**Hand-over after the visit to the bank group, lobby project**

They want a wheeled reception robot with a touchscreen in front and an advertising screen on its back. It greets visitors, gives out queue tickets and reads cards, because their branches no longer staff a front desk all day. We expect 200 a year.

**Where it works:** dry lobbies with stone or carpet, wiped down daily with a damp cloth. It has to pass 800 mm doors and turn round in that width. Keep it under 1,650 mm tall and 90 kg. Floors have 10 mm sills and 1:12 ramps, and it must stay put on a ramp with the power off.

**Duty:** 1 m/s, and a stop within 0.5 m from that speed on the level. Eight hours between charges at an average draw of 130 W, then it recharges by itself within 10 hours. Their depot stocks 25.2 V lithium packs.

**What it must take:**
- Their 15.6-inch touch monitor, upright, VESA 75 mount, with the middle of the glass 1,100 to 1,400 mm up. Fingers press with 30 N.
- A 32-inch open-frame screen, upright.
- 58 mm ticket paper, which branch staff change without tools.
- Contactless bank cards, and a USB socket for visitors.
- An emergency stop button to IEC 60947, in a 22 mm hole.

**People:** somebody will slap the stop button with 150 N. Somebody will also lean on the robot with 100 N at 1.4 m, from the front, back or side. It must not fall over. If it touches anyone, the drive has to cut out.

**Our side:** we are a sheet shop, in metal and plastic. Hardened steel moulds are out at this volume, and two fitters build each robot.

## Design

**1. What the lobby asks of the chassis**
I estimate 85 kg (834 N), 5 kg of it ballast, with the centre of mass about 390 mm up. A lean of 100 N at 1.4 m is 140 N m, so the robot needs support at least 140 / 834 = 0.17 m out from its centre of mass, plus whatever it loses by tilting. The slap on the stop button, 800 mm up, is 120 N m. A 1:12 ramp pulls back with 69 N.

**2. The drive axle runs through the middle**
Two driven wheels and four castors stand under a round base, 676 mm across the bumpers. An axle 150 mm behind the middle would need only two castors, but the nose would then sweep a radius of 488 mm and could not turn in 800 mm. With the axle central, the widest sweep is the chin of the screen, about 700 mm across.

**3. Outriggers and skids hold a push**
The castors stand 154 mm to each side. Alone they hold only 834 x 0.154 / 1.4 = 92 N. They cannot go further out, because their wheels need room to swivel inside the bumper. So a 50 mm outrigger wheel stands at each side, 302 mm out and 3 mm off the floor. Fore and aft, skids 12 mm off the floor catch the robot. They clear a 10 mm sill and a ramp's foot, where the floor rises 9.8 mm under them.

Under the battery tray lies 5 kg of ballast, a steel bar of 266 x 120 x 20 mm. I estimate that a sudden push of 100 N brings the robot down on its skids with about 3 J, and that about 7 J would carry it over. Without the ballast these would be 4 and 5 J. More ballast would make sills harder to climb.

**4. Sprung drive wheels keep their grip**
At the foot of a 1:12 ramp the floor lies 8 mm below the line between the castors. Rigid wheels would hang there. Each wheel therefore slides 10 mm up and down on two 12 mm rods, under two springs of about 60 N each. With their own weight the wheels press on the floor with about 320 N, and the castors keep the rest.

| Per wheel | Needed | Available |
|---|---|---|
| Ramp (69 N), 0.3 m/s² (26 N) and rolling (17 N): 112 / 2 x 0.0825 m | 4.6 N m | 5 rated, 12 peak |
| Parked on the ramp: 69 / 2 x 0.0825 m | 2.8 N m | 4, spring-applied brake |
| Speed for 1 m/s | 116 rpm | 139 rpm |

Bought 165 mm hub motors do this without a gearbox. Long ball bushings (57 mm) carry the moment of a wheel that hangs 50 mm outside its rods.

**5. Castors hang above a low plate**
The base plate is 6 mm S355, only 40 mm off the floor, which keeps battery and steel low. A 75 mm castor does not fit beneath it. Each castor passes through an opening and hangs from a 10 mm aluminium bridge on three 20 mm posts. I estimate up to 4 kN from a sill at full speed, five times the castors' 80 kg rating. Castors and bridges have to be worked out for it, or sills taken more slowly; still to be tested.

**6. Touch cuts the drive**
Each half of the bumper is soft foam on a steel wall. It slides 12 mm and can swing, so that a push from the front or the side opens a switch within 3 mm. From 0.15 m/s the stop takes 3 mm to open the switch, 0.8 of delay and 8.0 of braking at 1.4 m/s², 11.8 mm in all. That spares 0.2 mm on an estimated mass, so the braking has to be measured and the speed set by it. No stroke that fits here covers 1 m/s, so sensors must slow the robot first.

**7. Sensors look through the body's own gaps**
The lidar's beam, 189 mm up, leaves through the gap between base cover (180) and skirt (198). Two cameras look out through dark windows. Eight sonars ring the base, and eight downward sensors watch for stairs.

**8. A column below, a spine above**
Four 30 mm aluminium profiles rise from the deck to the waist. Running them up to the head would save a joint, but they stand 260 mm wide over their outer faces and the hood is 236 mm. Above the waist, two 4 mm aluminium plates take over, tied by bent shelves that carry the printer and the upper electronics.

**9. Formed skins**
Hand-laid glass fibre also avoids steel moulds, but each shell would hold its mould through a cure. I choose 3 mm ABS, formed over tools. Every shell must then draw off its tool:
- The skirt widens all the way to its hem, so it is one piece.
- The torso splits into a front and a back, and the hood into left and right.

The base cover would draw off in one piece. It is split into front and rear so that the halves slide off round the deck's posts.

**10. The rear screen lifts off**
The 32-inch screen covers the way in to the computer. A hinge would have to carry it out to one side of a narrow robot. Instead it hangs on two pins in the spine, with one lock screw from each side. With those out, it lifts 25 mm and comes away on looped leads.

**11. Tickets, cards and the stop button**
The printer rides on two slides behind a door in the left flank. A quarter turn of the latch frees it, and it comes out 150 mm for a new roll. The card reader sits behind a lit ring on the chest, with the ticket slot and USB socket above it. Behind the stop button a 95 mm disc doubles the shell.

**12. Power and cables**
A 25.2 V, 45 Ah pack gives 1,134 Wh, which is 8.7 hours at 130 W. Two strips at the rear charge it at 8 A. On the dock both computers set their wake-up clocks for opening time and shut down, and the screens go dark with them. The control board stays on and holds the run latch, so nobody has to press start in the morning. The stop button, a plugged-in charger or a controller silent for 33 ms drops the run latch. The driver then brakes, while the computers stay on. The base's leads rise through two sleeves in the deck. Five leads that go on up from the column are tied to a comb at the waist, so that they do not hang on their plugs.

**Making**
- Base plate, brackets, shelves and spine: laser-cut, bent where needed.
- Metal blocks milled; skids and round posts turned; ballast sawn from 120 x 20 flat bar, drilled and tapped.
- Shells: formed, trimmed, painted.
- Flat panels and windows: cut from sheet.
- Bumpers: moulded foam, glued to welded steel carriers.
- Small intricate pieces, such as switch blocks and the speaker duct: printed in PA12.
- Bought: motors, castors, battery, sensors, screens, computers, printer, slides.

**Assembly and service**
1. Fit posts, skids, wheel units, castors, outriggers and bumpers to the base plate.
2. Add ballast, battery tray, lidar, then the deck with its column and electronics.
3. Fit cameras, speaker and waist plate; lower the skirt over them.
4. Build the spine with its shelves, then touchscreen, hood and torso.
5. Hang the rear screen, slide in the battery, close the covers.

Wheel units drop out below once their leads are unplugged behind the front cover and the robot is jacked at its skids. The battery slides out rearward after the rear cover and one bar. Fuses and boards are behind a hatch in the skirt.

**Check against the brief**
- Door and turning, 800 mm: met, 676 and about 700, to which the chin edge will add about twice its depth.
- Height: met, 1,489 mm of 1,650. Mass: not shown yet, since 85 kg of the 90 is an estimate with ballast, to be weighed.
- 1 m/s: met, 1.2.
- Carpet: open. On a ramp the rated torque leaves 121 - 69 = 52 N for rolling, which I put at 17 N; the drag of their carpet, with outriggers 3 mm off the floor, is to be measured.
- Stop within 0.5 m: met by calculation, 0.36 m at 1.4 m/s² (2 x 5 N m / 0.0825 m / 85 kg). It asks a friction of 85 x 1.4 / 320 = 0.37 at the drive wheels; to be tested on damp stone.
- Ramps: met, a steady climb asks (69 + 17) / 2 x 0.0825 m = 3.5 N m. The controller speeds up by no more than 0.3 m/s² on one, since 0.5 would ask 5.3 N m of the rated 5. At the crest the robot rocks over its outriggers.
- Sills: missed from standstill, to be tested with a run-up. From standstill the front castors ask about 240 N, a friction of 0.75 at the drive wheels, so it will probably need a run-up. Ballast rests on the castors alone: without its 5 kg that would be about 215 N and 0.67. The outriggers, 3 mm up, meet a 10 mm sill as a 7 mm step: I estimate 350 N, and the motors' peak gives 2 x 12 / 0.0825 = 291 N. Higher outriggers, and larger castors or stronger wheel springs, have to be worked out before release.
- Eight hours: met when new, 8.7; an ageing pack will lose that margin. The depot must change it at 8 x 130 / 1,134 = 92% of its capacity, earlier than is usual. They have yet to be asked; if they decline, the robot needs a larger pack.
- Recharge by itself in 10 hours: missed until there is a dock, which still has to be designed or bought. It needs an 8 A charger, two sprung contacts 99 and 149 mm up, and an infrared beacon. Left running, screens and computers would take a large part of the 8 A, and 10 hours might not be enough. With them shut down I estimate that the rest draws 20 W, or 0.8 A, so a charge takes 45 / 7.2 = 6.3 hours plus its slow end, to be tested with the dock.
- Screens: met, both fit; glass centre at 1,254 mm, within 1,100 to 1,400. The 30 N press (38 N m) lifts no castor, which would take about (834 - 320) x 0.178 = 91 N m.
- Tickets, cards, USB: met by a 58 mm printer, a 13.56 MHz reader 7 mm behind the chest's face and a type A socket; paper changes without tools.
- Stop button: 22 mm hole met; the button must be bought to IEC 60947.
- Slap of 150 N: met for tipping, 120 N m against about 225; the shell is to be tested.
- Lean of 100 N: met for a steady lean, about 140 N fore and aft and 160 N sideways, 10 N of each from the ballast. Fore and aft it can first tilt 6 to 9 degrees onto its skids, depending on how the castors stand, and gathers speed on the way, so a sudden shove of 100 N is to be tested.
- Drive cut on touch: met at the bumper, but soft only up to 0.15 m/s. Missed at the screen's chin, which has no switch: it meets a flat wall after 8 mm of the bumper's stroke, and in a turn its corners pass 12 mm outside the bumper. A pressure-sensitive edge round the chin and its corners must stop the drive as the bumper's switches do. Its depth is to be worked out, within the 50 mm a side that the turn leaves.
- Damp cloth: to be tested at the fan slots.
- 200 a year without steel moulds: met. Two fitters: to be tested on the first robot.

**Open points**
The model that follows has none of these yet:
- Chin edge: no release without it.
- Dock: no release without it either, since the robot must recharge by itself and the plug needs a person.
- Sills: no release before higher outriggers, and larger castors or stronger wheel springs, are worked out.

design.py (build123d, millimetres) builds the pieces and their assembly, and ends with product, the parts list, where each made piece names the folder of its shop programs. Its other words: bodies: what moves as one, the first standing still; joins: how the copies of a body hold; joints: a tree, each at 0 in the pose drawn; after: joints that move first; holds_by: the pair that keeps a setting, or hand, or load; stops: copies that meet at the end of a range; followers: pushed along until they touch; rolls: how it runs on the floor; springs: their two ends; cables: drawn only; order: each copy with the way it comes from, and how far; show: about six seconds of the product at work; along: threaded on before the wire is fixed; yearly: how many are made in a year; spec: the ratings, loads, sizes and flows of such a product; turn: leaves its place by turning; drives: what moves each axis. Part 1 of 5:

FILE: design.py
"""Reception robot with a touchscreen in front and an advertising display behind. It faces +X; +Y is its left."""

import functools
import math

from build123d import *


WALL = 3  # formed ABS shells
FORMED, SHELL_HOLE = 0.12, 5  # play left at their faces and trimmed edges; their holes for M4
SHEET, LIGHT_BEND = 3, 4  # bent brackets; the inside radius is one thickness in steel, and this in aluminium
CLEAR = {2: 2.4, 3: 3.4, 4: 4.5, 5: 5.5, 6: 6.6, 8: 9, 12: 13}
PITCH = {2: 0.4, 3: 0.5, 4: 0.7, 5: 0.8, 6: 1, 8: 1.25, 10: 1.5, 12: 1.75}
SUNK = 2.24  # countersunk head over thread
EDGE_BREAK = 0.3  # chamfer on the base plate, where hands and leads meet it: rim, wheel openings, and the tapped holes that stay open below
CLINCH = {4: (5.4, 7.9, 2), 6: (8.7, 11, 4)}  # self-clinching nuts: hole, body across, body high

# Bumper halves
BUMPER_R, BUMPER_Z0, BUMPER_Z1, BUMPER_WIDEST = 338, 25, 80, 60
BUMPER_TOP_R, BUMPER_FOOT_R, BUMPER_GAP, BUMPER_END_DRAFT = 332, 326, 7, 3
BUMPER_SEAT_R, BUMPER_LIP_R, BUMPER_LIP_Z, BUMPER_DRAFT, BUMPER_TRAVEL = 322, 312, 76, 0.6, 12

# Base cover, sonar strip and charging contacts
COVER_R, COVER_Z0, COVER_Z1, COVER_EDGE, COVER_DRAFT = 321, 82, 180, 20, 1
COVER_SCREW_ANGLES, SEAM_SCREW_ANGLES, COVER_SCREW_LEAN = (20, 58, 160), (86, 94), 45  # on the shoulder, where a driver passes under the hem
COVER_SEAM = 0.4  # the halves meet over the bumpers' joint, and draw out through the lidar gap
STRIP_Z, STRIP_HIGH, STRIP_ANGLE, STRIP_T = 135, 42, 87, 1
SONAR_ANGLES, SONAR_D, SONAR_PITCH = (-80, -40, 0, 40, 80), 10, 20
REAR_SONAR_ANGLES, STERN_SONAR_Z, STERN_SONAR_BACK = (140, 220), 115, 0.6  # a third lies on its side between the charging contacts, and looks dead astern
PAD_Z, PAD_HIGH, PAD_ANGLE, PAD_T = 124, 70, 11, 2
CONTACT_RISE, CONTACT_HIGH, CONTACT_ANGLE, CONTACT_T, CONTACT_SCREW_ANGLE = 25, 12, 9, 3, 7
CONTACT_SLEEVE_D, CONTACT_SLEEVE_LONG, CONTACT_FLANGE_D, CONTACT_FLANGE_T = 6, 5.2, 10, 1.5
BEACON_Z, BEACON_D = 133, 12

# Skirt: height, rear, front, half width, fullness in front, fullness behind
SKIRT_ROWS = [(198, -315, 315, 315, 2, 2), (230, -306, 304, 307, 2, 2), (270, -284, 280, 286, 2.05, 2.05), (320, -248, 246, 255, 2.3, 2.3), (390, -199, 207, 222, 3.1, 2.9),
              (460, -159, 183, 198, 4.8, 4), (540, -126, 171, 179, 8, 8), (726, -94, 167, 165, 8, 12)]
SKIRT_Z0, SKIRT_Z1, SKIRT_EDGE, HEM_D = SKIRT_ROWS[0][0], SKIRT_ROWS[-1][0], 5, 629
SMALL_WINDOW, LARGE_WINDOW = (696, 162, 33, 5), (600, 172, 116, 24)  # centre height, width, height, corner
CROSS_Z, CROSS_HOLES = 461, ((20, 0), (11, 26), (5, 45))  # diameter, distance from the centre
SERVICE_Z, SERVICE_W, SERVICE_H, SERVICE_SCREW = 610, 160, 80, 92
HATCH_Z, HATCH_W, HATCH_H, HATCH_SCREWS, HATCH_COVER = 400, 200, 190, (220, 130), (240, 256)  # way in to fuses, plugs and boards

# Waist
WAIST_Z, SPIGOT_HIGH, SPIGOT_T, SEAM_DEPTH = 733, 6, 4, 1.5
WAIST_OPENING = (-68, 140, 137, 25)  # rear, front, half width, corner
WAIST_SCREWS = [(x, s * 146) for x in (-40, 35, 110) for s in (1, -1)]

# Torso: side view as corners (x, z), and the lean of its flanks
CHEST_FOOT, CHEST_CREASE, CHEEK_FRONT = (168, WAIST_Z), (197, 990), (174, 1450)
BACK_FOOT, BACK_CREASE, CHEEK_REAR = (-91, WAIST_Z), (-80, 1000), (9, 1457)
TORSO_HALF, TORSO_TAPER, TORSO_DRAFT = 166, 2, 1
FRONT_EDGE, REAR_EDGE, TOP_EDGE = 40, 20, 18
SEAM_X, SEAM_LEAN, SEAM_GAP = -70, 8, 0.4  # the back is a shell of its own, and meets the front shell in this plane
NAPE_Z, NAPE_R = 162, 6  # notch for the hood, measured up the seam
COLLAR_Z, COLLAR_R = 1015, 35
RING_Z, RING_D, RING_INNER_D = 800, 76, 58
SLOT_Z, TICKET_Y, TICKET_W, USB_Y, USB_W, SLOT_H = 893, 47, 78, -73, 24, 12
TICKET_GAP, CHEST_EYE_W, CHEST_EYE_H = 6, 26, 8
CHEEK_EYE, CHEEK_EYE_D, CHEEK_EYE_BORE = (71, 1414), 27, 9
CHEEK_EYE_BARREL, CHEEK_HOLE, CHEEK_SEAT = 20, 22, 10  # the eye is a bush that bolts the cheek to the spine
DOOR_AT, DOOR_W, DOOR_H, DOOR_LAP = (64, 890), 150, 88, 6  # front of the paper drawer, on the left
STOP_AT, STOP_HOLE, STOP_DOUBLER_D = (80, 795), 22, 95  # stop button, on the left, in a 22 mm panel hole to IEC 60947

# Head, measured from the middle of the glass: X out of the screen, Z up along it
HEAD_AT, HEAD_LEAN = (269, 1254), 17
HEAD_HALF, HEAD_FOOT, HEAD_TOP, BEZEL_T, BEZEL_CORNER = 123, -211, 231, 8, 16
GLASS_W, GLASS_H, FACE_CAMERA_Z, FACE_CAMERA_D = 204, 360, 204, 8
HOOD_SLOPE, HOOD_EDGE, HOOD_DRAFT, HOOD_FOOT, CHIN, NECK = 3, 8, 1, -219, 18, (184, 1118)
GUIDE_T, GUIDE_W, GUIDE_CORNER, GUIDE_FRONT, GUIDE_TOP, GUIDE_REAR, GUIDE_END_Z = 5, 14, 26, 25, 8, 3, 965
LED_W, LED_T, LED_PLAY, LED_WIRE_Z, LED_HOLE = 8, 2, 0.5, -110, 7  # the strip lies on the hood, in a groove of the guide, and shines outward
HOOD_HALF = HEAD_HALF - GUIDE_T  # the torso's shells slide on and off over the light guides
VENT_AT, VENT_PITCH, VENT_COUNT, VENT_SIZE = (-52, -76), 8, 6, (11, 4)
MIC_X, MIC_R, MIC_D, MIC_HIGH = 90, 35, 3, 14.8
BOOT_D, BOOT_BORE, BOOT_T, BOOT_SQUEEZED = 12, 4, 4, 2.8  # the microphone array floats between foam boots: one seals each port to its hole, and one lies beneath it
ROOF_SCREW_Y, ROOF_SPACER = 55, 20  # a screw holds each half of the roof down on the boots

# Rear display, measured from the foot of its back: X toward the torso, Z up along it
DISPLAY_AT, DISPLAY_LEAN = (-166, 671), 11
DISPLAY_W, DISPLAY_H, DISPLAY_DEEP, DISPLAY_TOP_R, DISPLAY_FOOT_R, DISPLAY_EDGE, DISPLAY_DRAFT = 440, 824, 41, 90, 20, 10, 3
PICTURE_W, PICTURE_H, PICTURE_Z, DISPLAY_BEZEL_T = 395, 700, 395, 5  # 32 inch
# The display comes off whole: with a screw out of each side of its lower bracket, it lifts off two pins by the upper one
LOCK_Z, HOOK_Z, HOOK_X, HOOK_SLOT, HOOK_LEAD, HOOK_LIFT, LOCK_ACCESS_D = 270, 640, 20, 10.2, 3, 25, 13
HANGER_LONG, HANGER_DEEP, HANGER_PLAY = 36, 34, 0.15
DISPLAY_BOLTS = [(s * 82, z) for z in (LOCK_Z, HOOK_Z) for s in (1, -1)]
BEZEL_SIDE_X, BEZEL_PITCH, BEZEL_HOLE = 212.5, 160, 3.6  # five screws down each side of the bezel
BEZEL_SIDE_Z = [PICTURE_Z + k * BEZEL_PITCH for k in range(-2, 3)]
BEZEL_BLOCK, BEZEL_PILOT = (3.7, 24, 18), (2.3, 11)  # inward from the screw, long, deep
DISPLAY_CABLE_Z, DISPLAY_CABLE_D = 470, 40

# Chassis parts that the base cover passes
DECK_POSTS = [(88, 120), (-88, 120), (88, -120), (-88, -120)]  # the lidar sees between them, 20 degrees to each side of dead astern
DECK_POST_D, TRUNK_Y, TRUNK_D, LIDAR_X, LIDAR_CORE_D = 16, 116, 40, 218, 66

# Base plate, castors and deck
PLATE_R, PLATE_Z0, PLATE_T = 314, 40, 6
PLATE_Z1 = PLATE_Z0 + PLATE_T
CASTOR_X, CASTOR_Y, CASTOR_HIGH, CASTOR_D, CASTOR_WIDE, CASTOR_TRAIL, CASTOR_HOLE, CASTOR_MOUTH = 198, 154, 100, 75, 25, 20, 124, 80
BRIDGE_T, BRIDGE_POST_R, BRIDGE_ANGLES, BRIDGE_CORNER, BRIDGE_BOSS, CASTOR_POST_D, CASTOR_STEM = 10, 75, (85, 180, 275), 12, 26, 20, 30
DECK_R, DECK_Z0, DECK_Z1, SLEEVE_BORE = 304, 203, 209, 34
COVER_POST_T, COVER_POST_R, COVER_POST_INSTEP, COVER_POST_TAP = 8, (280, 290), 60, 10
COVER_POST_TOE, COVER_POST_HOLES, SEAM_POST_TOE, SEAM_POST_HOLES = 302, (286, 297), 270, (275.5, 285)

# Skids clear thresholds and 1:12 ramps, catch the robot when it is pushed over, and take a jack
SKID_R, SKID_ANGLES, SKID_D, SKID_Z, SKID_EDGE, SKID_GRIP, SKID_BORE = 295, (13, 68), 24, 12, 3, 14.5, 11

# Outrigger wheels stand at the rim on the line of the drive axle, where they roll without scrubbing, just off the floor.
# They catch a push from the side at 1 degree of heel, and hold 150 N on the stop button with both drive wheels still down
OUTRIGGER_Y, OUTRIGGER_D, OUTRIGGER_WIDE, OUTRIGGER_GAP, OUTRIGGER_SHOULDER, OUTRIGGER_STUD = 302, 50, 18, 3, 2, 18
OUTRIGGER_Z, OUTRIGGER_FACE = OUTRIGGER_GAP + OUTRIGGER_D / 2, OUTRIGGER_Y - OUTRIGGER_WIDE / 2 - OUTRIGGER_SHOULDER
OUTRIGGER_BAR, OUTRIGGER_NOSE, OUTRIGGER_HIGH, OUTRIGGER_SCREW, OUTRIGGER_TAP = (76, 15), 28, 22, (30, 261.5), 22

# Cliff sensors ring the wheels: two at each corner, outside every track
CLIFF_R, CLIFF_ANGLES, CLIFF_LONG, CLIFF_TOP = 288, (24, 63), 41, 22

# Sprung wheel units, which go in from below. Their springs give 60 N each: 40% of the weight is on the drive wheels,
# and the rest holds the castors down in a stop of up to 2.7 m/s2. At 4 N/mm they right the robot once a castor has lifted
WHEEL_D, WHEEL_WIDE, WHEEL_Y, DRUM_D, AXLE_D, AXLE_FLATS = 165, 45, 220, 134, 17, 14
AXLE_Z, TRAVEL = WHEEL_D / 2, 10
UNIT_Y, UNIT_LONG, UNIT_WIDE, ROD_X, ROD_D, SOCKET_DEEP = 170, 124, 36, 45, 12, 10
WHEEL_PLATE, WHEEL_PLATE_T, WHEEL_PLATE_Y, WHEEL_PLATE_HOLES = (176, 60), 5, 160, ((76, 178), (40, 139))
BLOCK_DOWEL, PLATE_DOWEL, DOWEL_SLIP, LEAD_NOTCH = (55, 160), (76, 150), 6.1, (24, 118)  # the dowels set the wheel's toe; the notch passes the motor's lead
BLOCK_HIGH, BLOCK_TAP_X, UPPER_BLOCK_Z = 16, 20, 156
SLIDER_Z, SLIDER_HIGH, BUSH_D, BUSH_LONG, BUSH_SEAT = 76, 40, 21, 57, 36  # LM12LUU: the long kind bears the moment of the overhung wheel
CAP_LONG, CAP_T, CAP_SCREW_X = 52, 8, 16
SPRING_D, SPRING_WIRE, SPRING_COILS, SPRING_FREE = 28, 2.5, 6, 55
SPRING_FITTED = UPPER_BLOCK_Z - SLIDER_Z - SLIDER_HIGH
DROOP_RING_D, DROOP_RING_BORE, DROOP_RING_T = 26, 11.5, SLIDER_Z - TRAVEL - PLATE_Z0 - BLOCK_HIGH

# Bumper mechanism. Each half runs on one bush at its nose and floats at its ends, so that a push from any side draws back
# one end or both, against 10 N each, until its wall lands on the base plate's rim. The stroke takes in a stop from 0.15 m/s:
# 3 mm to open the switch, 0.8 in 5 ms of delay and 8.0 of braking
CARRIER_Z, CARRIER_INNER_R, CARRIER_ANGLE, BUMPER_WALL_T, BUMPER_WALL_HIGH, BUMPER_WALL_EDGE = BUMPER_LIP_Z - SHEET, 305, 86, 2, 46, 0.5
NOSE_X, END_AT, END_TRAVEL, END_FLOAT, SIDE_STROKE = 285, (52, 268), BUMPER_TRAVEL + 3, 4.5, 6
GUIDE_BUSH_D, GUIDE_COLLAR_BORE, GUIDE_FLANGE_D, GUIDE_FLANGE_T, GUIDE_PLAY = 10, 10.2, 24, 3, 0.4
# Measured from an end's bush. At rest the tab holds the switch's lever 7.7 from its holes, past the operating point of 8.8 +- 0.8;
# the contact opens in the first 3 mm of the stroke, and no blow reaches the switch
TAB_X, TAB_W, TAB_Z, SWITCH_GAP, SWITCH_HOLES, SWITCH_T, LEVER_PIVOT, LEVER_SWING = 41, 28, 54.5, 0.7, (7, 9.5), 6.4, -7, 23
SWITCH_BLOCK, SWITCH_BLOCK_WIDE, SWITCH_BLOCK_T, SWITCH_SEAT, SWITCH_BLOCK_SCREW = (-10, 21, 58), 24, 5, 8, (29, 7)  # rear, front of the spring's housing, front
RETURN_Z, RETURN_D, RETURN_WIRE, RETURN_COILS, RETURN_FITTED, RETURN_FREE = 63, 10, 1, 13, 32, 41

# Battery, which slides out over the rear bumper once the rear cover and a bar are off, and lidar
BATTERY_X, BATTERY_Z, BATTERY, BATTERY_PLAY, BATTERY_SOCKET, BATTERY_HANDLE_Z = -10, 84, (320, 140, 82), 0.7, (48, 40), 62
BATTERY_PAD, BATTERY_PAD_T, PAD_SQUEEZED = (110, 20), 6, 4
BAR, BAR_Z, BAR_SCREW_Y, EAR_W, EAR_ROOT, FOOT = (182, 30), 100, 81, 20, (10, 29), 21
TRAY_SPAN, TRAY_WIDE, TRAY_HOLES, GUARD_X, GUARD_LONG, GUARD_HOLES = 298, 130, (328, 90), 40, 200, (160, 172)
BALLAST, BALLAST_HOLES = (266, 120, 20), (220, 80)  # 5 kg of flat bar under the battery tray
BAR_X = BATTERY_X - BATTERY[0] / 2 - PAD_SQUEEZED
TRAY_X, TRAY_HIGH, GUARD_HIGH = BAR_X + SHEET + TRAY_SPAN / 2, BATTERY_Z - PLATE_Z1 - SHEET, BATTERY_Z + BATTERY[2] + BATTERY_PLAY - PLATE_Z1
LIDAR_Z, LIDAR_WIDE, LIDAR_BASE_HIGH, LIDAR_HIGH, LIDAR_HOLES, LIDAR_WEB_X, LIDAR_FOOT = 158, 77, 18.5, 39, 55, 175, (196, 12)

# Column
UPRIGHT, UPRIGHT_X, UPRIGHT_Y, WAIST_PLATE_T = 30, (-50, 115), 115, 6
UPRIGHT_SLOT, UPRIGHT_LIP, UPRIGHT_KEY, KEY_HOLE = 8.2, 2.2, 14, 7.97  # two dowels stand in the slots of each upright, and keep it from turning
WAIST_PLATE_Z = SKIRT_Z1 - WALL - WAIST_PLATE_T
UPRIGHTS = [(x, s * UPRIGHT_Y) for x in UPRIGHT_X for s in (1, -1)]
SENSOR_X = UPRIGHT_X[1] + UPRIGHT / 2
SENSOR_SCREWS = [(s * UPRIGHT_Y, z) for z in (430, 650) for s in (1, -1)]
CAMERA_HINGE_Z, CAMERA_TILT, CAMERA_DOWN, CAMERA_HOLES, SPEAKER_HOLES = 642, 30, 40, 45, 70
FAN_X, FAN_HOLES, FAN_T, SERVICE_T, PANEL_THREAD = -46, 50, 15, 2, 12
SPEAKER_W, SPEAKER_DEEP, SPEAKER_CORNER = 90, 34, 8
DUCT_BACK, DUCT_STEP, DUCT_MOUTH, SEAL_W, SEAL_T, SEAL_SQUEEZED = 16, 28, 98, 6, 5, 3.5  # a duct seals the speaker to the skirt, round the cross of holes
MAIN_SWITCH_AT, BRAKE_RELEASE_AT, START_AT, CHARGER_AT = (58, 20), (58, -20), (28, 20), (28, -20)
COMB_X, COMB_SCREWS = -22, [(-63, 35), (-63, -35)]
COMB_LANES = {"5 V": -40, "speaker": -24, "display": -8, "network": 24, "12 V": 36}

# Spine, of aluminium like all that it carries, so that the centre of mass stays low
SPINE_Y, SPINE_T, SPINE_BEND, SPINE_TOP, SPINE_FOOT_Y, SPINE_FOOT_X = 99, 4, 5, 1450, 82, (-42, 112)
SPINE_BOLTS, SPINE_DOWELS, DOWEL_HOLE = (-25, 35, 95), ((5, 1), (65, -1)), 5.97
BACK_SCREW_Z, BACK_SCREW_IN = (768, 885), 31
HOOD_SCREWS = [(-30, 1030), (140, 1075), (140, 1350)]
HOOD_POSTS = [*HOOD_SCREWS, CHEEK_EYE]
SHELF_DROP, SHELF_SCREW_DROP = 30, 20
SHELVES = {"Printer shelf": (DOOR_AT[0], 849, 140), "Computer shelf": (70, 1060, 140), "Hub shelf": (80, 1190, 140), "Microphone shelf": (MIC_X, 1455, 104)}  # middle, top, depth
SCREEN_W, SCREEN_H, SCREEN_T, GLASS_DEPTH, FACE_POCKET, VESA = 218, 376, 14, 2, (42, 16), 75  # VESA 75, M4
SCREEN_SCREWS = [(-50, 40), (-50, -40)]
PANEL_W, PANEL_H, PANEL_T = 416, 726, 22
PANEL_EARS = [(s * 120, PICTURE_Z + u * 372) for s in (1, -1) for u in (1, -1)]
RAIL_X, RAIL_WIDE, RAIL_HIGH, RAIL_LONG = 101, 70, 15, 762
RING_CUP_D, RING_CUP_DEEP, RING_SCREW_R, RING_SCREW_ANGLES, READER_D = 98, 8, 44, (90, 210, 330), 50

# Boxed electronics: what it stands on, middle, length along X, width, height, screws, sockets on top
ROUTER_SHELF_X, ROUTER_SHELF_Z, ROUTER_SHELF_SPAN, ROUTER_SHELF_HOLES = -165, 278, 170, (60, 202)
UNITS = {"Motor driver": (DECK_Z1, (192, 0), 96, 126, 31, 4, 5), "Converter 12 V": (DECK_Z1, (0, 205), 74, 74, 32, 2, 4), "Converter 5 V": (DECK_Z1, (0, -205), 74, 74, 32, 2, 3),
         "Converter 24 V": (DECK_Z1, (-135, -175), 74, 74, 32, 2, 4), "Navigation computer": (DECK_Z1, (-140, 0), 160, 126, 42, 4, 6), "Router": (ROUTER_SHELF_Z, (ROUTER_SHELF_X, 0), 70, 90, 25, 2, 3),
         "Application computer": (SHELVES["Computer shelf"][1], (70, 0), 124, 150, 45, 4, 6), "USB hub": (SHELVES["Hub shelf"][1], (33, 0), 36, 150, 18, 2, 8),
         "Light controller": (SHELVES["Hub shelf"][1], (80, 0), 40, 130, 20, 2, 4), "Amplifier": (SHELVES["Hub shelf"][1], (127, 0), 38, 80, 22, 2, 2)}

# Paper drawer: it carries the printer clear of the flank, and the roll drops into its cradle
PRINTER_X, PRINTER, PRINTER_HOLES, ROLL_X, ROLL_D, PAPER_W = 97, (78, 76, 56), (40, 56), 26, 60, 58
SLIDE_X, SLIDE_LONG, SLIDE_WIDE, SLIDE_HIGH, SLIDE_WEB, DRAWER_TRAVEL = (12, 91), 180, 20, 10, 3, 150
SLIDE_SCREW_Y, DRAWER_SCREW_Y, DRAWER_WIDE, DRAWER_FRONT, DRAWER_FLANGE = (-70, 70), (-70, -5), 144, 80, (108, 32)
DOOR_SCREW, DOOR_SPACER, LATCH_AT, LATCH_THREAD, LATCH_REACH, CAM_T = (42, -10), 65, (0, 24), 16, 28, 2
DRAWER_Z = SHELVES["Printer shelf"][1] + SLIDE_HIGH
PRINTER_Z = DRAWER_Z + SHEET

# Boards: middle, size, and where their plugs stand
BOARD_T, SPACER_HIGH, BOARD_INSET = 1.6, 10, 5
POWER_AT, POWER_SIZE = (43, 40), (190, 100)
POWER_PLUGS = {"battery": (-83, 23), "charge": (-62, -38), "charger": (-78, -38), "drive": (43, 23), "switch": (-43, -3), "stop": (12, -3), "12 V": (-46, -28), "5 V": (-32, -28), "24 V": (-8, -28),
               "start": (28, -42), "release": (44, -42), "left brake": (86, 28), "right brake": (86, 14), "monitor": (69, -42), "halt": (-14, -44), "inhibit": (86, -10)}
CONTROL_AT, CONTROL_SIZE = (30, -52), (110, 70)
CONTROL_PLUGS = {"sonars": (-36, -26), "rear right": (-16, -26), "front right": (16, -26), "beacon": (36, -26), "supply": (-48, -8), "pack": (-48, 8),
                 "rear sonar": (-36, 26), "rear left": (-16, 26), "front left": (16, 26), "driver": (36, 26), "computer": (48, -12), "rails": (48, 10)}
RING_PLUG, HARNESS_PLUG, COVER_PLUG_AT = (0, -38), (36, 16, 12), (-70, 268)

LOW = (Align.CENTER, Align.CENTER, Align.MIN)
HIGH = (Align.CENTER, Align.CENTER, Align.MAX)
HEAD = Pos(HEAD_AT[0], 0, HEAD_AT[1]) * Rot(0, -HEAD_LEAN, 0)
DISPLAY = Pos(DISPLAY_AT[0], 0, DISPLAY_AT[1]) * Rot(0, DISPLAY_LEAN, 0)
SEAM = Pos(SEAM_X, 0, WAIST_Z) * Rot(0, SEAM_LEAN, 0)
FACING = Rot(0, 90, 0) * Rot(0, 0, 90)  # a flat piece stood up to face +X: its X goes left, its Y up
UNDER = Plane((0, 0, 0), (1, 0, 0), (0, 0, -1))
SIDES = (Location(), Rot(0, 0, 180))
COVER_POSTS, SEAM_POSTS = ([Rot(0, 0, s * a) for a in angles for s in (1, -1)] for angles in (COVER_SCREW_ANGLES, SEAM_SCREW_ANGLES))


def tan(degrees):
    return math.tan(math.radians(degrees))


def polar(r, degrees):
    return r * math.cos(math.radians(degrees)), r * math.sin(math.radians(degrees))


def grid(w, h, x=0, y=0):
    return [(x + a * w / 2, y + b * h / 2) for a in (-1, 1) for b in (-1, 1)]


def seen(frame, x, z):
    """A point (x, z) of a leaning frame, in the side view."""
    p = (frame * Pos(x, 0, z)).position
    return p.X, p.Z


def meet(a, b, c, d):
    """Where the lines ab and cd cross."""
    u, v, w = Vector(b) - Vector(a), Vector(d) - Vector(c), Vector(c) - Vector(a)
    p = Vector(a) + u * (w.cross(v).Z / u.cross(v).Z)
    return p.X, p.Y


def x_at(a, b, z):
    return meet(a, b, (0, z), (1, z))[0]


def inset(corners, by):
    """An anticlockwise outline moved inward by one size, or by a size for each side."""
    sides = []
    for k, (a, b) in enumerate(zip(corners, corners[1:] + corners[:1])):
        a, b = Vector(*a[:2]), Vector(*b[:2])
        step = Vector(0, 0, 1).cross(b - a).normalized() * (by[k] if isinstance(by, (list, tuple)) else by)
        sides.append((a + step, b + step))
    return [meet(*sides[k - 1], *sides[k]) for k in range(len(corners))]


def outline(corners, radii=0):
    """A face through corners (x, y), rounded by one radius or by a radius for each."""
    points, turns = [Vector(*c[:2]) for c in corners], []
    for k, p in enumerate(points):
        r = radii[k] if isinstance(radii, (list, tuple)) else radii
        u, v = (points[k - 1] - p).normalized(), (points[(k + 1) % len(points)] - p).normalized()
        half = math.radians(u.get_angle(v)) / 2
        turns.append((p + u * (r / math.tan(half)), p + (u + v).normalized() * (r / math.sin(half) - r), p + v * (r / math.tan(half))) if r else (p, None, p))
    edges = []
    for (a, mid, b), following in zip(turns, turns[1:] + turns[:1]):
        edges += [Edge.make_three_point_arc(a, mid, b)] if mid is not None else []
        edges += [Edge.make_line(b, following[0])] if (following[0] - b).length > 1e-6 else []
    face = Face(Wire(edges))
    return face if face.normal_at().Z > 0 else -face


def prism(face, plane, start, end, mode=Mode.ADD, taper=0):
    """Extrudes a face of that plane from one height to another."""
    return extrude(plane.offset(start) * face, end - start, dir=plane.z_dir, taper=taper, mode=mode)


def holes(plane, spots, d, depth=None, sunk=0):
    """Holes down from a plane. depth: of a blind one, which ends in the drill's point, or (depth,) for a flat floor."""
    with Locations(*[plane.location * Pos(*p) for p in spots]):
        if isinstance(depth, tuple):
            Cylinder(d / 2, depth[0], align=HIGH, mode=Mode.SUBTRACT)
        elif depth:
            Cylinder(d / 2, depth, align=HIGH, mode=Mode.SUBTRACT)
            with Locations((0, 0, -depth)):
                Cone(0, d / 2, d / 2 / tan(59), align=HIGH, mode=Mode.SUBTRACT)
        else:
            Cylinder(d / 2, 2000, mode=Mode.SUBTRACT)
        if sunk:
            Cone(0, sunk / 2, sunk / 2, align=HIGH, mode=Mode.SUBTRACT)


def round_face(d, x=0, y=0):
    return Pos(x, y) * Face(Wire.make_circle(d / 2))


def rounded_face(w, h, r, x=0, y=0):
    return outline([(x - w / 2, y - h / 2), (x + w / 2, y - h / 2), (x + w / 2, y + h / 2), (x - w / 2, y + h / 2)], r)


def slot_face(a, b, w):
    """A slot between two centres."""
    a, b = Vector(a), Vector(b)
    return Pos((a + b) / 2) * Rot(0, 0, math.degrees(math.atan2(b.Y - a.Y, b.X - a.X))) * rounded_face((b - a).length + w, w, w / 2)


def strip(points, t=SHEET, r=None):
    """The section of a bent sheet from the corners of its middle line. r: the inside radius, if it is not one thickness."""
    points, left, right, turns = [Vector(p) for p in points], [], [], []
    ways = [(b - a).normalized() for a, b in zip(points, points[1:])]
    for p, u, v in zip(points, ways[:1] + ways, ways + ways[-1:]):
        across = Vector(0, 0, 1).cross(u + v) * (t / 2 / (1 + u.dot(v)))
        left.append(tuple(p + across))
        right.append(tuple(p - across))
        turns.append(round(u.cross(v).Z, 6))
    radii = [[0 if not turn else (r or t) + t * (turn * side < 0) for turn in turns] for side in (1, -1)]
    return outline(left + right[::-1], radii[0] + radii[1][::-1])


def top_hat(span, high, foot, t=SHEET):
    """A bridge: its inner width, the height under it and the length of each foot."""
    leg, top = span / 2 + t / 2, high + t / 2
    return strip([(-leg - t / 2 - foot, t / 2), (-leg, t / 2), (-leg, top), (leg, top), (leg, t / 2), (leg + t / 2 + foot, t / 2)], t)


def radial(r, degrees, z):
    """A plane that faces outward from the robot's axis, Y up."""
    return Plane(Rot(0, 0, degrees) * Pos(r, 0, z) * FACING)


# ---------------------------------------------------------------- skin: the outer bodies that shells are cut from

def cover_r(z):
    return COVER_R - (z - COVER_Z0) * tan(COVER_DRAFT)


SHOULDER = Pos(cover_r(COVER_Z1 - COVER_EDGE) - COVER_EDGE, 0, COVER_Z1 - COVER_EDGE) * Rot(0, COVER_SCREW_LEAN, 0)  # middle of the cover's round edge; Z along a screw
COVER_SEATS = [place * SHOULDER * Pos(0, 0, COVER_EDGE) for place in COVER_POSTS + SEAM_POSTS]


@functools.cache
def cover_body(wall, z0):
    with BuildPart() as body:
        with BuildSketch(Plane.XZ):
            add(outline([(0, z0), (cover_r(z0) - wall, z0), (cover_r(COVER_Z1 - wall) - wall, COVER_Z1 - wall), (0, COVER_Z1 - wall)], [0, 0, COVER_EDGE - wall, 0]))
        revolve(axis=Axis.Z)
    return body.part


def skirt_row(z):
    """The row at any height, on curves through the given rows that never overshoot; between the last two it is straight."""
    rows = SKIRT_ROWS
    rates = [[(v - u) / (b[0] - a[0]) for u, v in zip(a, b)] for a, b in zip(rows, rows[1:])]
    slopes = [[1, 0.1, -0.1, -0.1, 0, 0], *([2 * p * q / (p + q) if p * q > 0 else 0 for p, q in zip(a, b)] for a, b in zip(rates, rates[1:-1])), rates[-1], rates[-1]]
    k = max([0] + [i for i, row in enumerate(rows[:-1]) if row[0] <= z])
    h = rows[k + 1][0] - rows[k][0]
    t = (z - rows[k][0]) / h
    if t < 0:
        return [a + t * h * p for a, p in zip(rows[0], slopes[0])]
    return [(1 + 2 * t) * (1 - t) ** 2 * a + t * (1 - t) ** 2 * h * p + t * t * (3 - 2 * t) * b + t * t * (t - 1) * h * q for a, b, p, q in zip(rows[k], rows[k + 1], slopes[k], slopes[k + 1])]


def skirt_point(z, degrees):
    _, rear, front, half, full_front, full_rear = skirt_row(z)
    c, s = polar(1, degrees)
    n = full_front if c > 0 else full_rear
    r = (abs(c) ** n + abs(s) ** n) ** (-1 / n)
    return Vector((rear + front) / 2 + (front - rear) / 2 * r * c, half * r * s, z)


def skirt_normal(z, degrees):
    return (skirt_point(z, degrees + 0.5) - skirt_point(z, degrees - 0.5)).cross(skirt_point(z + 2, degrees) - skirt_point(z - 2, degrees)).normalized()


@functools.cache
def skirt_body(wall):
    """A bell, round at the hem and nearly square at the waist; it runs on a little below the hem."""
    sections, z0, z1 = [], SKIRT_Z0 - 18, SKIRT_Z1 - wall
    for z in (z0 + (z1 - z0) * k / 30 for k in range(31)):
        ring = [(skirt_point(z, a), skirt_normal(z, a)) for a in range(90, 450, 5)]
        points = [p - Vector(n.X, n.Y) * (wall / (n.X ** 2 + n.Y ** 2)) for p, n in ring]
        sections.append(Wire([Edge.make_spline(points, periodic=True, parameters=list(range(len(points) + 1)))]))
    body = Solid.make_loft(sections)
    return body.fillet(SKIRT_EDGE - wall, body.faces().sort_by(Axis.Z)[-1].edges())


def skirt_plane(z, degrees):
    """The plane that touches the skirt in front (0) or behind (180), Y up."""
    return Plane(skirt_point(z, degrees), (0, polar(1, degrees)[0], 0), skirt_normal(z, degrees))


def on_skirt_back(y, z):
    """The plane that touches the skirt's back at this place."""
    _, _, _, half, _, full = skirt_row(z)
    degrees = math.degrees(math.atan2(y / half, -(1 - abs(y / half) ** full) ** (1 / full)))
    return Plane(skirt_point(z, degrees), z_dir=skirt_normal(z, degrees))


FRONT = skirt_plane((SKIRT_ROWS[-2][0] + SKIRT_Z1) / 2, 0)
SERVICE = skirt_plane(SERVICE_Z, 180)
HATCH_ENDS = [skirt_point(HATCH_Z + s * HATCH_H / 2, 180) for s in (-1, 1)]
HATCH = Plane((HATCH_ENDS[0] + HATCH_ENDS[1]) / 2, (0, -1, 0), Vector(0, -1, 0).cross(HATCH_ENDS[1] - HATCH_ENDS[0])).location
TORSO_SIDE = [(x_at(BACK_FOOT, BACK_CREASE, WAIST_Z - 40), WAIST_Z - 40), (x_at(CHEST_FOOT, CHEST_CREASE, WAIST_Z - 40), WAIST_Z - 40), CHEST_CREASE, CHEEK_FRONT, CHEEK_REAR, BACK_CREASE]


@functools.cache
def hatch_body(lift):
    """A patch of the skirt's back, lifted off it by this much, in the hatch's frame."""
    sections, half = [], HATCH_COVER[0] / 2 + 15
    for z in range(HATCH_Z - 150, HATCH_Z + 141, 10):
        points = [(HATCH.inverse() * on_skirt_back(half * k / 6, z).offset(lift).location).position for k in range(-6, 7)]
        sections.append(points)
    return Solid.extrude(Face.make_surface_from_array_of_points(sections, tol=0.02), (0, 0, -90))


def flank(side, way=1):
    """The torso's left (1) or right (-1) flank, with draft toward the front (way 1) or the rear; Y up."""
    normal = Vector(way * tan(TORSO_DRAFT), side, tan(TORSO_TAPER) - (way - 1) * tan(TORSO_DRAFT) * tan(SEAM_LEAN)).normalized()
    return Plane((SEAM_X, side * TORSO_HALF, WAIST_Z), Vector(0, 0, 1).cross(normal), normal)


def on_flank(side, x, z):
    plane = flank(side)
    return plane.shift_origin(plane.intersect(Axis((x, 0, z), (0, 1, 0))))


def on_chest(y, z):
    normal = Vector(CHEST_CREASE[1] - CHEST_FOOT[1], 0, CHEST_FOOT[0] - CHEST_CREASE[0])
    return Plane((x_at(CHEST_FOOT, CHEST_CREASE, z), y, z), (0, 1, 0), normal)


@functools.cache
def torso_body(wall, way):
    """The torso as one solid, drafted for its front shell (way 1) or its back (-1); it runs on below the waist and past the seam."""
    side = list(TORSO_SIDE)
    if way > 0:
        side[0], side[4], side[5] = (-140, WAIST_Z - 55), (-130, meet(CHEEK_FRONT, CHEEK_REAR, (-130, 0), (-130, 1))[1]), (-150, BACK_CREASE[1])
    else:
        side[1] = (x_at(CHEST_FOOT, CHEST_CREASE, WAIST_Z - 100), WAIST_Z - 100)
    with BuildPart() as body:
        prism(outline(inset(side, wall), [0, 0, 80 - wall, 0, 0, 300 - wall]), Plane.XZ, -200, 200)
        for s in (1, -1):
            split(bisect_by=flank(s, way).offset(-wall), keep=Keep.BOTTOM)
        for front, radius in ((True, FRONT_EDGE), (False, REAR_EDGE)):
            upright = [e for e in body.edges() if abs(e.tangent_at(0.5).Z) > 0.9 and (e.center().X > 100) == front]
            fillet(upright, radius - wall)
        fillet(body.faces().sort_by(Axis.Z)[-1].edges(), TOP_EDGE - wall)
    return body.part


def hood_side(front=0, rear=0, foot=0):
    """The hood's side view in the head's frame, run on by these sizes past its open edges."""
    here = HEAD.inverse()
    neck, top = seen(here, *NECK), (-BEZEL_T, HEAD_TOP)
    back = [seen(here * DISPLAY, -rear, z) for z in (0, DISPLAY_H)]
    floor = [(0, HOOD_FOOT - foot), (-100, HOOD_FOOT - foot)]
    roof = [top, (top[0] - 100, top[1] + 100 * tan(HEAD_LEAN + HOOD_SLOPE))]
    face = [(front - BEZEL_T, 0), (front - BEZEL_T, 100)]
    return [meet(*back, *floor), meet(neck, seen(here, NECK[0], 0), *floor), neck, (-BEZEL_T - CHIN, HEAD_FOOT), (front - BEZEL_T, HEAD_FOOT), meet(*roof, *face), meet(*roof, *back)]


@functools.cache
def hood_body(wall, below=0):
    """The right half, closed all round as it lies on its tool."""
    radii = [r - wall if r > 0 else wall - r for r in (14, 14, -20, 16, 14, 14, 14)]
    grown = (HOOD_HALF / 2 + below) * tan(HOOD_DRAFT)
    radii = [r + grown * (-1 if k == 2 else 1) for k, r in enumerate(radii)]
    with BuildPart() as body:
        prism(outline(inset(hood_side(22, 24, 24), wall - grown), radii), Plane.XZ, -below, HOOD_HALF - wall, taper=HOOD_DRAFT)
        fillet(body.faces().sort_by(Axis.Y)[0].edges(), HOOD_EDGE - wall)
    return body.part


def guide_line(across, short=0):
    """Corners of the light guide in the head's frame, this far in from its outer edge: chin, brow, nape, tail."""
    ring = inset(hood_side(), [0, 0, 0, 0, GUIDE_FRONT - BEZEL_T + across, GUIDE_TOP + across, GUIDE_REAR + across])
    level = [seen(HEAD.inverse(), x, GUIDE_END_Z + short) for x in (0, 100)]
    return [(ring[5][0], HEAD_FOOT + 12 + short), ring[5], ring[6], meet(ring[6], ring[0], *level)]


def display_face(wall=0):
    corners = [(-DISPLAY_W / 2, 0), (DISPLAY_W / 2, 0), (DISPLAY_W / 2, DISPLAY_H), (-DISPLAY_W / 2, DISPLAY_H)]
    return outline(inset(corners, wall), [DISPLAY_FOOT_R - wall] * 2 + [DISPLAY_TOP_R - wall] * 2)


@functools.cache
def display_body(wall, below=0):
    """The rear display's housing, lying with its back up at Z = 0."""
    with BuildPart() as body:
        prism(display_face(wall - below * tan(DISPLAY_DRAFT)), Plane.XY, -DISPLAY_DEEP - below, -wall, taper=DISPLAY_DRAFT)
        fillet(body.faces().sort_by(Axis.Z)[-1].edges(), DISPLAY_EDGE - wall)
    return body.part


def waist_face(wall):
    """The torso's section at the waist."""
    rear, front = BACK_FOOT[0], CHEST_FOOT[0]
    half = [on_flank(1, x, WAIST_Z).origin.Y for x in (rear, front)]
    return outline(inset([(rear, -half[0]), (front, -half[1]), (front, half[1]), (rear, half[0])], wall), [r - wall for r in (REAR_EDGE, FRONT_EDGE, FRONT_EDGE, REAR_EDGE)])


def waist_opening():
    rear, front, half, corner = WAIST_OPENING
    return rounded_face(front - rear, 2 * half, corner, (front + rear) / 2)


def window_face(window, less=0):
    z, w, h, r = window
    return rounded_face(w - 2 * less, h - 2 * less, r - less, 0, z - FRONT.origin.Z)


def skirt_openings():
    """Seen along X; the first two are in front."""
    return {what: rounded_face(w, h, r, 0, z) for what, (z, w, h, r) in (("small window", SMALL_WINDOW), ("large window", LARGE_WINDOW), ("service opening", (SERVICE_Z, SERVICE_W, SERVICE_H, 10)))}


def hatch_opening():
    return rounded_face(HATCH_W, HATCH_H, 25, 0, HATCH_Z)


def hatch_seats():
    return [on_skirt_back(y, z) for y, z in grid(*HATCH_SCREWS, 0, HATCH_Z)]


def collar_face():
    """The notch between the cheeks, seen from the front."""
    return rounded_face(2 * HEAD_HALF + 1, 600, COLLAR_R, 0, COLLAR_Z + 300)


def nape_face():
    """The notch for the hood in the torso's back."""
    return rounded_face(2 * HEAD_HALF + 1, 700, NAPE_R, 0, NAPE_Z + 350)


def cross_holes():
    return [(d, *polar(r, a)) for d, r in CROSS_HOLES for a in (range(0, 360, 90) if r else [0])]


def led_face(wide, short, corner):
    """A band along the middle of the light guide, which stops this far short of its ends."""
    edges = [(GUIDE_W + s * wide) / 2 for s in (-1, 1)]
    outer, inner = (guide_line(edge, short) for edge in edges)
    ends = [(line[0][0], line[0][1] + GUIDE_W) for line in (outer, inner)]
    return outline([ends[0], *outer[1:], *inner[:0:-1], ends[1]], [corner, *[GUIDE_CORNER - edges[0]] * 2, corner, corner, *[GUIDE_CORNER - edges[1]] * 2, corner])


def led_groove(less=0):
    return led_face(LED_W + 2 * (LED_PLAY - less), 3 + less, 3 - less)


LED_WIRES = (-GUIDE_FRONT - GUIDE_W / 2, LED_WIRE_Z)


def vent_slots():
    return [((VENT_AT[0] - (VENT_SIZE[0] - VENT_SIZE[1]) / 2, z), (VENT_AT[0] + (VENT_SIZE[0] - VENT_SIZE[1]) / 2, z)) for z in (VENT_AT[1] + (k - (VENT_COUNT - 1) / 2) * VENT_PITCH for k in range(VENT_COUNT))]


def shelf_place(name):
    """The microphones' shelf slopes with the roof."""
    return Pos(SHELVES[name][0], 0, SHELVES[name][1]) * Rot(0, HOOD_SLOPE * (name == "Microphone shelf"), 0)


MIC_SHELF = shelf_place("Microphone shelf")
MIC_PORTS = [polar(MIC_R, a) for a in range(30, 360, 60)]
ROOF_SCREWS = [(0, s * ROOF_SCREW_Y) for s in (1, -1)]
DISPLAY_LOCK, DISPLAY_PIN = (seen(DISPLAY, HOOK_X, z) for z in (LOCK_Z, HOOK_Z))


def roof_holes(side):
    """Planes and diameters of the holes in the top of the left (1) or right (-1) hood, in the head's frame."""
    roof = HEAD.inverse() * MIC_SHELF * Pos(0, 0, ROOF_SPACER + WALL)
    return [(Plane(roof * Pos(x, y)), d) for spots, d in ((MIC_PORTS, MIC_D), (ROOF_SCREWS, SHELL_HOLE)) for x, y in spots if y * side > 0]


# ---------------------------------------------------------------- shells, covers and what is set into them

def bumper_seat(z):
    return BUMPER_SEAT_R + (BUMPER_LIP_Z - z) * tan(BUMPER_DRAFT)


def bumper_section():
    with BuildSketch() as section:
        with BuildLine():
            ThreePointArc((BUMPER_R, BUMPER_WIDEST), (BUMPER_R - 2, BUMPER_WIDEST + 11), (BUMPER_TOP_R, BUMPER_Z1))
            Polyline((BUMPER_TOP_R, BUMPER_Z1), (BUMPER_LIP_R + 0.3, BUMPER_Z1), (BUMPER_LIP_R, BUMPER_LIP_Z), (BUMPER_SEAT_R, BUMPER_LIP_Z), (bumper_seat(BUMPER_Z0), BUMPER_Z0), (BUMPER_FOOT_R, BUMPER_Z0))
            ThreePointArc((BUMPER_FOOT_R, BUMPER_Z0), (BUMPER_R - 4, BUMPER_WIDEST - 20), (BUMPER_R, BUMPER_WIDEST))
        make_face()
    return section.face()


def bumper_end():
    """What is cut off the ring to leave one half, with draft both ways and the lower corner sloped."""
    top = BUMPER_Z1 + 10
    return outline([(-400, 0), (BUMPER_GAP + 20, 0), (BUMPER_GAP + 20, BUMPER_Z0 - 6), (BUMPER_GAP + 1, BUMPER_Z0 + 18), (BUMPER_GAP, BUMPER_WIDEST),
                    (BUMPER_GAP + (top - BUMPER_WIDEST) * tan(BUMPER_END_DRAFT), top), (-400, top)])


def make_bumper():
    section, end = bumper_section(), bumper_end()
    with BuildPart() as bumper:
        revolve(Rot(0, 0, -90) * (Plane.XZ * section), Axis.Z, 180)
        prism(end, Plane.XZ, -400, 400, Mode.SUBTRACT)
    return bumper.part


def sonar_holes(angles=SONAR_ANGLES):
    return [radial(COVER_R + 5, a, STRIP_Z + s * SONAR_PITCH / 2) for a in angles for s in (1, -1)]


def stern_holes():
    """Diameter and place of the holes for beacon and sonar, from the middle of the contact pad."""
    return [(BEACON_D, 0, BEACON_Z - PAD_Z), *[(SONAR_D, s * SONAR_PITCH / 2, STERN_SONAR_Z - PAD_Z) for s in (1, -1)]]


def contact_holes():
    return [radial(COVER_R + 8, 180 + a, PAD_Z + z) for z in (CONTACT_RISE, -CONTACT_RISE) for a in (CONTACT_SCREW_ANGLE, -CONTACT_SCREW_ANGLE)]


def cover_slots(end):
    """Slots in the top of the front (1) or rear (-1) half, open to the seam, for the sleeves, the deck posts and the lidar."""
    slots = [(end * DECK_POSTS[0][0], s * TRUNK_Y, TRUNK_D + 4) for s in (1, -1)] + [(LIDAR_X, 0, LIDAR_CORE_D + 4)] * (end > 0)
    return [slot_face((-10 * end, y), (x, y), w) for x, y, w in slots]


def cover_holes(end):
    """Planes and diameters of the holes: screws in the shoulder; sonars; charging contacts and beacon behind."""
    screws = [(Plane(seat).offset(5), SHELL_HOLE) for seat in COVER_SEATS if seat.position.X * end > 0]
    stern = [(Plane(radial(COVER_R + 8, 180, PAD_Z).location * Pos(x, y)), d) for d, x, y in stern_holes()]
    rear = [*[(plane, CONTACT_SLEEVE_D + 0.5) for plane in contact_holes()], *stern, *[(plane, SONAR_D) for plane in sonar_holes(REAR_SONAR_ANGLES)]]
    return screws + ([(plane, SONAR_D) for plane in sonar_holes()] if end > 0 else rear)


def cover_half(end):
    outer, inner = cover_body(0, COVER_Z0), cover_body(WALL, COVER_Z0 - 1)
    with BuildPart() as cover:
        add(outer)
        add(inner, mode=Mode.SUBTRACT)
        split(bisect_by=Plane((end * COVER_SEAM / 2, 0, 0), z_dir=(end, 0, 0)), keep=Keep.TOP)
        for slot in cover_slots(end):
            prism(slot, Plane.XY, COVER_Z1 - 2 * WALL, COVER_Z1, Mode.SUBTRACT)
        for plane, d in cover_holes(end):
            holes(plane, [(0, 0)], d, (18,))
    return cover.part


def make_front_cover():
    return cover_half(1)


def make_rear_cover():
    return cover_half(-1)


STRIP_R = round(cover_r(STRIP_Z - STRIP_HIGH / 2), 1)
PAD_R = round(cover_r(PAD_Z) + FORMED / 2, 1)


def band(r, t, high, angle, corner):
    """A strip with round corners, curved about Z on the radius r, reaching that angle to each side of +X."""
    straight = angle - math.degrees(corner / r)
    revolve(Rot(0, 0, -angle) * (Plane.XZ * rounded_face(t, high, 0, r + t / 2)), Axis.Z, 2 * angle)
    for side in (1, -1):
        waste = rounded_face(corner + 2, high + 2, 0, side * (corner / 2 + 1)) - rounded_face(2 * corner, high, corner)
        for face in waste.faces():
            prism(face, radial(r, side * straight, 0), -6, t + 3, Mode.SUBTRACT)


def make_sonar_strip():
    with BuildPart() as strip:
        band(STRIP_R, STRIP_T, STRIP_HIGH, STRIP_ANGLE, 18)
        for plane in sonar_holes():
            holes(plane.shift_origin(plane.origin - Vector(0, 0, STRIP_Z)), [(0, 0)], SONAR_D + 0.4, (15,))
    return strip.part


def make_contact_pad():
    with BuildPart() as pad:
        band(PAD_R, PAD_T, PAD_HIGH, PAD_ANGLE, 8)
        for a in (CONTACT_SCREW_ANGLE, -CONTACT_SCREW_ANGLE):
            holes(radial(PAD_R + 5, a, 0), [(0, CONTACT_RISE), (0, -CONTACT_RISE)], CONTACT_SLEEVE_D + 0.4, (10,))
        for d, x, y in stern_holes():
            holes(radial(PAD_R + 5, 0, 0), [(x, y)], d + 0.4, (10,))
    return pad.part

def make_charging_contact():
    with BuildPart() as contact:
        band(PAD_R + PAD_T, CONTACT_T, CONTACT_HIGH, CONTACT_ANGLE, 5)
        for a in (CONTACT_SCREW_ANGLE, -CONTACT_SCREW_ANGLE):
            holes(radial(PAD_R + PAD_T + CONTACT_T, a, 0), [(0, 0)], CLEAR[3], (6,), SUNK * 3)
    return contact.part


def make_contact_sleeve():  # the screw clamps strip, sleeve and lug metal to metal; pad and cover only lie under its flange
    top = CONTACT_SLEEVE_LONG + CONTACT_FLANGE_T
    with BuildPart() as sleeve:
        Cylinder(CONTACT_SLEEVE_D / 2, top, align=LOW)
        prism(round_face(CONTACT_FLANGE_D), Plane.XY, CONTACT_SLEEVE_LONG, top)
        holes(Plane.XY, [(0, 0)], CLEAR[3])
    return sleeve.part


def make_skirt():
    outer, inner = skirt_body(0), skirt_body(WALL)
    with BuildPart() as skirt:
        add(outer)
        add(inner, mode=Mode.SUBTRACT)
        prism(round_face(HEM_D), Plane.XY, SKIRT_Z0, SKIRT_Z1 + 1, Mode.INTERSECT)
        prism(waist_opening(), Plane.XY, SKIRT_Z1 - 10, SKIRT_Z1 + 1, Mode.SUBTRACT)
        holes(Plane.XY.offset(SKIRT_Z1 + 1), WAIST_SCREWS, CLEAR[4], (8,))
        for face, reach in zip(skirt_openings().values(), (200, 200, -150)):
            prism(face, Plane.YZ, *sorted((0, reach)), Mode.SUBTRACT)
        for d, y, z in cross_holes():
            holes(Plane.YZ.offset(230), [(y, CROSS_Z + z)], d, (70,))
        holes(SERVICE.offset(3), [(SERVICE_SCREW, 0), (-SERVICE_SCREW, 0)], CLEAR[4], (10,))
        prism(hatch_opening(), Plane.YZ, -300, 0, Mode.SUBTRACT)
        for seat in hatch_seats():
            holes(seat.offset(3), [(0, 0)], CLEAR[4], (10,))
    return skirt.part


def make_rear_hatch():
    outer, inner = hatch_body(2 * FORMED + SERVICE_T), hatch_body(2 * FORMED)
    with BuildPart() as hatch:
        prism(rounded_face(*HATCH_COVER, 15), Plane.XY, -60, 20)
        add(outer, mode=Mode.INTERSECT)
        add(inner, mode=Mode.SUBTRACT)
        for seat in hatch_seats():
            holes(Plane(HATCH.inverse() * seat.location).offset(5), [(0, 0)], SHELL_HOLE, (10,))
    return hatch.part


def make_pane(window):
    with BuildPart() as pane:
        prism(window_face(window, 0.4), Plane.XY, -WALL, 0)
    return pane.part


def make_small_window():
    return make_pane(SMALL_WINDOW)


def make_large_window():
    return make_pane(LARGE_WINDOW)


def make_waist_ring():
    with BuildPart() as ring:
        prism(waist_face(SEAM_DEPTH), Plane.XY, 0, WAIST_Z - SKIRT_Z1 - 2 * FORMED)
        top = WAIST_Z - SKIRT_Z1 + SPIGOT_HIGH
        prism(waist_face(WALL + 0.7), Plane.XY, 0, top)
        prism(waist_face(WALL + 0.7 + SPIGOT_T), Plane.XY, WAIST_Z - SKIRT_Z1, top, Mode.SUBTRACT)
        prism(waist_opening(), Plane.XY, 0, top, Mode.SUBTRACT)
        holes(Plane.XY, WAIST_SCREWS, CLEAR[4])
    return ring.part


def chest_openings():
    """Seen from the front, at the height of the wall's middle."""
    ring, slot = (on_chest(0, z).offset(-WALL / 2).origin.Z for z in (RING_Z, SLOT_Z))
    return {"lit ring": round_face(RING_D, 0, ring), "ticket slot": rounded_face(TICKET_W, SLOT_H, 4, TICKET_Y, slot), "USB socket": rounded_face(USB_W, SLOT_H, 4, USB_Y, slot), "eye": chest_eye_face()}


def chest_eye_face(less=0):
    return rounded_face(CHEST_EYE_W - 2 * less, CHEST_EYE_H - 2 * less, CHEST_EYE_H / 2 - less, 0, CHEST_CREASE[1])


def make_torso_shell():
    outer, inner = torso_body(0, 1), torso_body(WALL, 1)
    with BuildPart() as shell:
        add(outer)
        add(inner, mode=Mode.SUBTRACT)
        split(bisect_by=Plane.XY.offset(WAIST_Z), keep=Keep.TOP)
        split(bisect_by=Plane(SEAM * FACING), keep=Keep.TOP)
        prism(collar_face(), Plane.YZ, -100, 250, Mode.SUBTRACT)
        for face in chest_openings().values():
            prism(face, Plane.YZ, 150, 220, Mode.SUBTRACT)
        for side in (1, -1):
            holes(on_flank(side, *CHEEK_EYE).offset(2), [(0, 0)], CHEEK_HOLE, (8,))
        holes(on_flank(1, *STOP_AT).offset(2), [(0, 0)], STOP_HOLE + 0.3, (8,))
        prism(rounded_face(DOOR_W, DOOR_H, 10, *DOOR_AT), Plane.XZ, -200, 0, Mode.SUBTRACT)
    return shell.part


def on_back(y, z):
    normal = Vector(BACK_FOOT[1] - BACK_CREASE[1], 0, BACK_CREASE[0] - BACK_FOOT[0])
    return Plane((x_at(BACK_FOOT, BACK_CREASE, z), y, z), (0, -1, 0), normal)


BACK_SCREWS = [(s * (on_flank(1, BACK_FOOT[0], z).origin.Y - WALL - BACK_SCREW_IN), z) for z in BACK_SCREW_Z for s in (1, -1)]


def make_torso_back():  # measured from the foot of the seam
    outer, inner = (SEAM.inverse() * torso_body(wall, -1) for wall in (0, WALL))
    with BuildPart() as back:
        add(outer)
        add(inner, mode=Mode.SUBTRACT)
        split(bisect_by=Plane.XY, keep=Keep.TOP)
        split(bisect_by=Plane.YZ.offset(-SEAM_GAP), keep=Keep.BOTTOM)
        prism(nape_face(), Plane.YZ, -80, 0, Mode.SUBTRACT)
        for y, z in BACK_SCREWS:
            holes(Plane(SEAM.inverse() * on_back(y, z).location).offset(2), [(0, 0)], CLEAR[4], (8,))
    return back.part


def make_hood_right():
    outer, inner = hood_body(0), hood_body(WALL, 1)
    with BuildPart() as hood:
        add(outer)
        add(inner, mode=Mode.SUBTRACT)
        split(bisect_by=Plane.YZ.offset(-BEZEL_T - FORMED), keep=Keep.BOTTOM)
        split(bisect_by=Plane.XZ.offset(FORMED), keep=Keep.TOP)
        split(bisect_by=Plane.XY.offset(HOOD_FOOT), keep=Keep.TOP)
        split(bisect_by=Plane(HEAD.inverse() * DISPLAY * FACING).offset(0.3), keep=Keep.TOP)
        holes(Plane.XZ.offset(HOOD_HALF), [LED_WIRES], LED_HOLE, (5,))
        for a, b in vent_slots():
            prism(slot_face(a, b, VENT_SIZE[1]), Plane.XZ, HOOD_HALF - 5, HOOD_HALF + 1, Mode.SUBTRACT)
        holes(Plane.XZ.offset(HOOD_HALF), [seen(HEAD.inverse(), *p) for p in HOOD_POSTS], SHELL_HOLE, (5,))
        holes(Plane.XZ.offset(HOOD_HALF), [seen(HEAD.inverse(), *DISPLAY_LOCK)], LOCK_ACCESS_D, (5,))
        for plane, d in roof_holes(-1):
            holes(plane.offset(3), [(0, 0)], d, (9,))
    return hood.part


def make_hood_left():
    right = make_hood_right()
    with BuildPart() as hood:
        add(right)
        mirror(about=Plane.XZ, mode=Mode.REPLACE)
    return hood.part


def make_light_guide():  # the right one; it lies on the hood with Z = 0
    outer, inner = guide_line(0), guide_line(GUIDE_W)
    inner[0] = (inner[0][0], inner[0][1] + GUIDE_W)
    groove = led_groove()
    with BuildPart() as guide:
        prism(outline(outer + inner[::-1], [3, GUIDE_CORNER, GUIDE_CORNER, 4, 4, GUIDE_CORNER - GUIDE_W, GUIDE_CORNER - GUIDE_W, 14]), Plane.XY, 0, GUIDE_T)
        prism(groove, Plane.XY, 0, LED_T + LED_PLAY, Mode.SUBTRACT)
    return guide.part


def make_light_guide_left():
    right = make_light_guide()
    with BuildPart() as guide:
        add(right)
        mirror(about=Plane.XY, mode=Mode.REPLACE)
    return guide.part


def bezel_face(less=0):
    return rounded_face(2 * (HEAD_HALF - less), HEAD_TOP - HEAD_FOOT - 2 * less, BEZEL_CORNER - less, 0, (HEAD_TOP + HEAD_FOOT) / 2)


def make_head_bezel():
    with BuildPart() as bezel:
        prism(bezel_face(), Plane.XY, -BEZEL_T, 0)
        fillet(bezel.faces().sort_by(Axis.Z)[-1].edges(), 3)
        prism(rounded_face(GLASS_W, GLASS_H, 3), Plane.XY, -BEZEL_T, 0, Mode.SUBTRACT)
        prism(rounded_face(SCREEN_W + 1, SCREEN_H + 1, 4), Plane.XY, -BEZEL_T, -GLASS_DEPTH, Mode.SUBTRACT)
        prism(rounded_face(*FACE_POCKET, 4, 0, FACE_CAMERA_Z), Plane.XY, -BEZEL_T, -GLASS_DEPTH, Mode.SUBTRACT)
        holes(Plane.XY, [(0, FACE_CAMERA_Z)], FACE_CAMERA_D)
    return bezel.part


def make_display_housing():
    outer, inner = display_body(0), display_body(WALL, 1)
    with BuildPart() as housing:
        add(outer)
        add(inner, mode=Mode.SUBTRACT)
        holes(Plane.XY, DISPLAY_BOLTS, CLEAR[6])
        holes(Plane.XY, [(0, DISPLAY_CABLE_Z)], DISPLAY_CABLE_D)
    return housing.part


def make_display_bezel():
    with BuildPart() as bezel:
        prism(display_face(), Plane.XY, 0, DISPLAY_BEZEL_T)
        prism(rounded_face(PICTURE_W, PICTURE_H, 3, 0, PICTURE_Z), Plane.XY, 0, DISPLAY_BEZEL_T, Mode.SUBTRACT)
        holes(Plane.XY, PANEL_EARS, SHELL_HOLE)
        holes(Plane.XY, [p for z in BEZEL_SIDE_Z for p in across(BEZEL_SIDE_X, z)], BEZEL_HOLE)
    return bezel.part
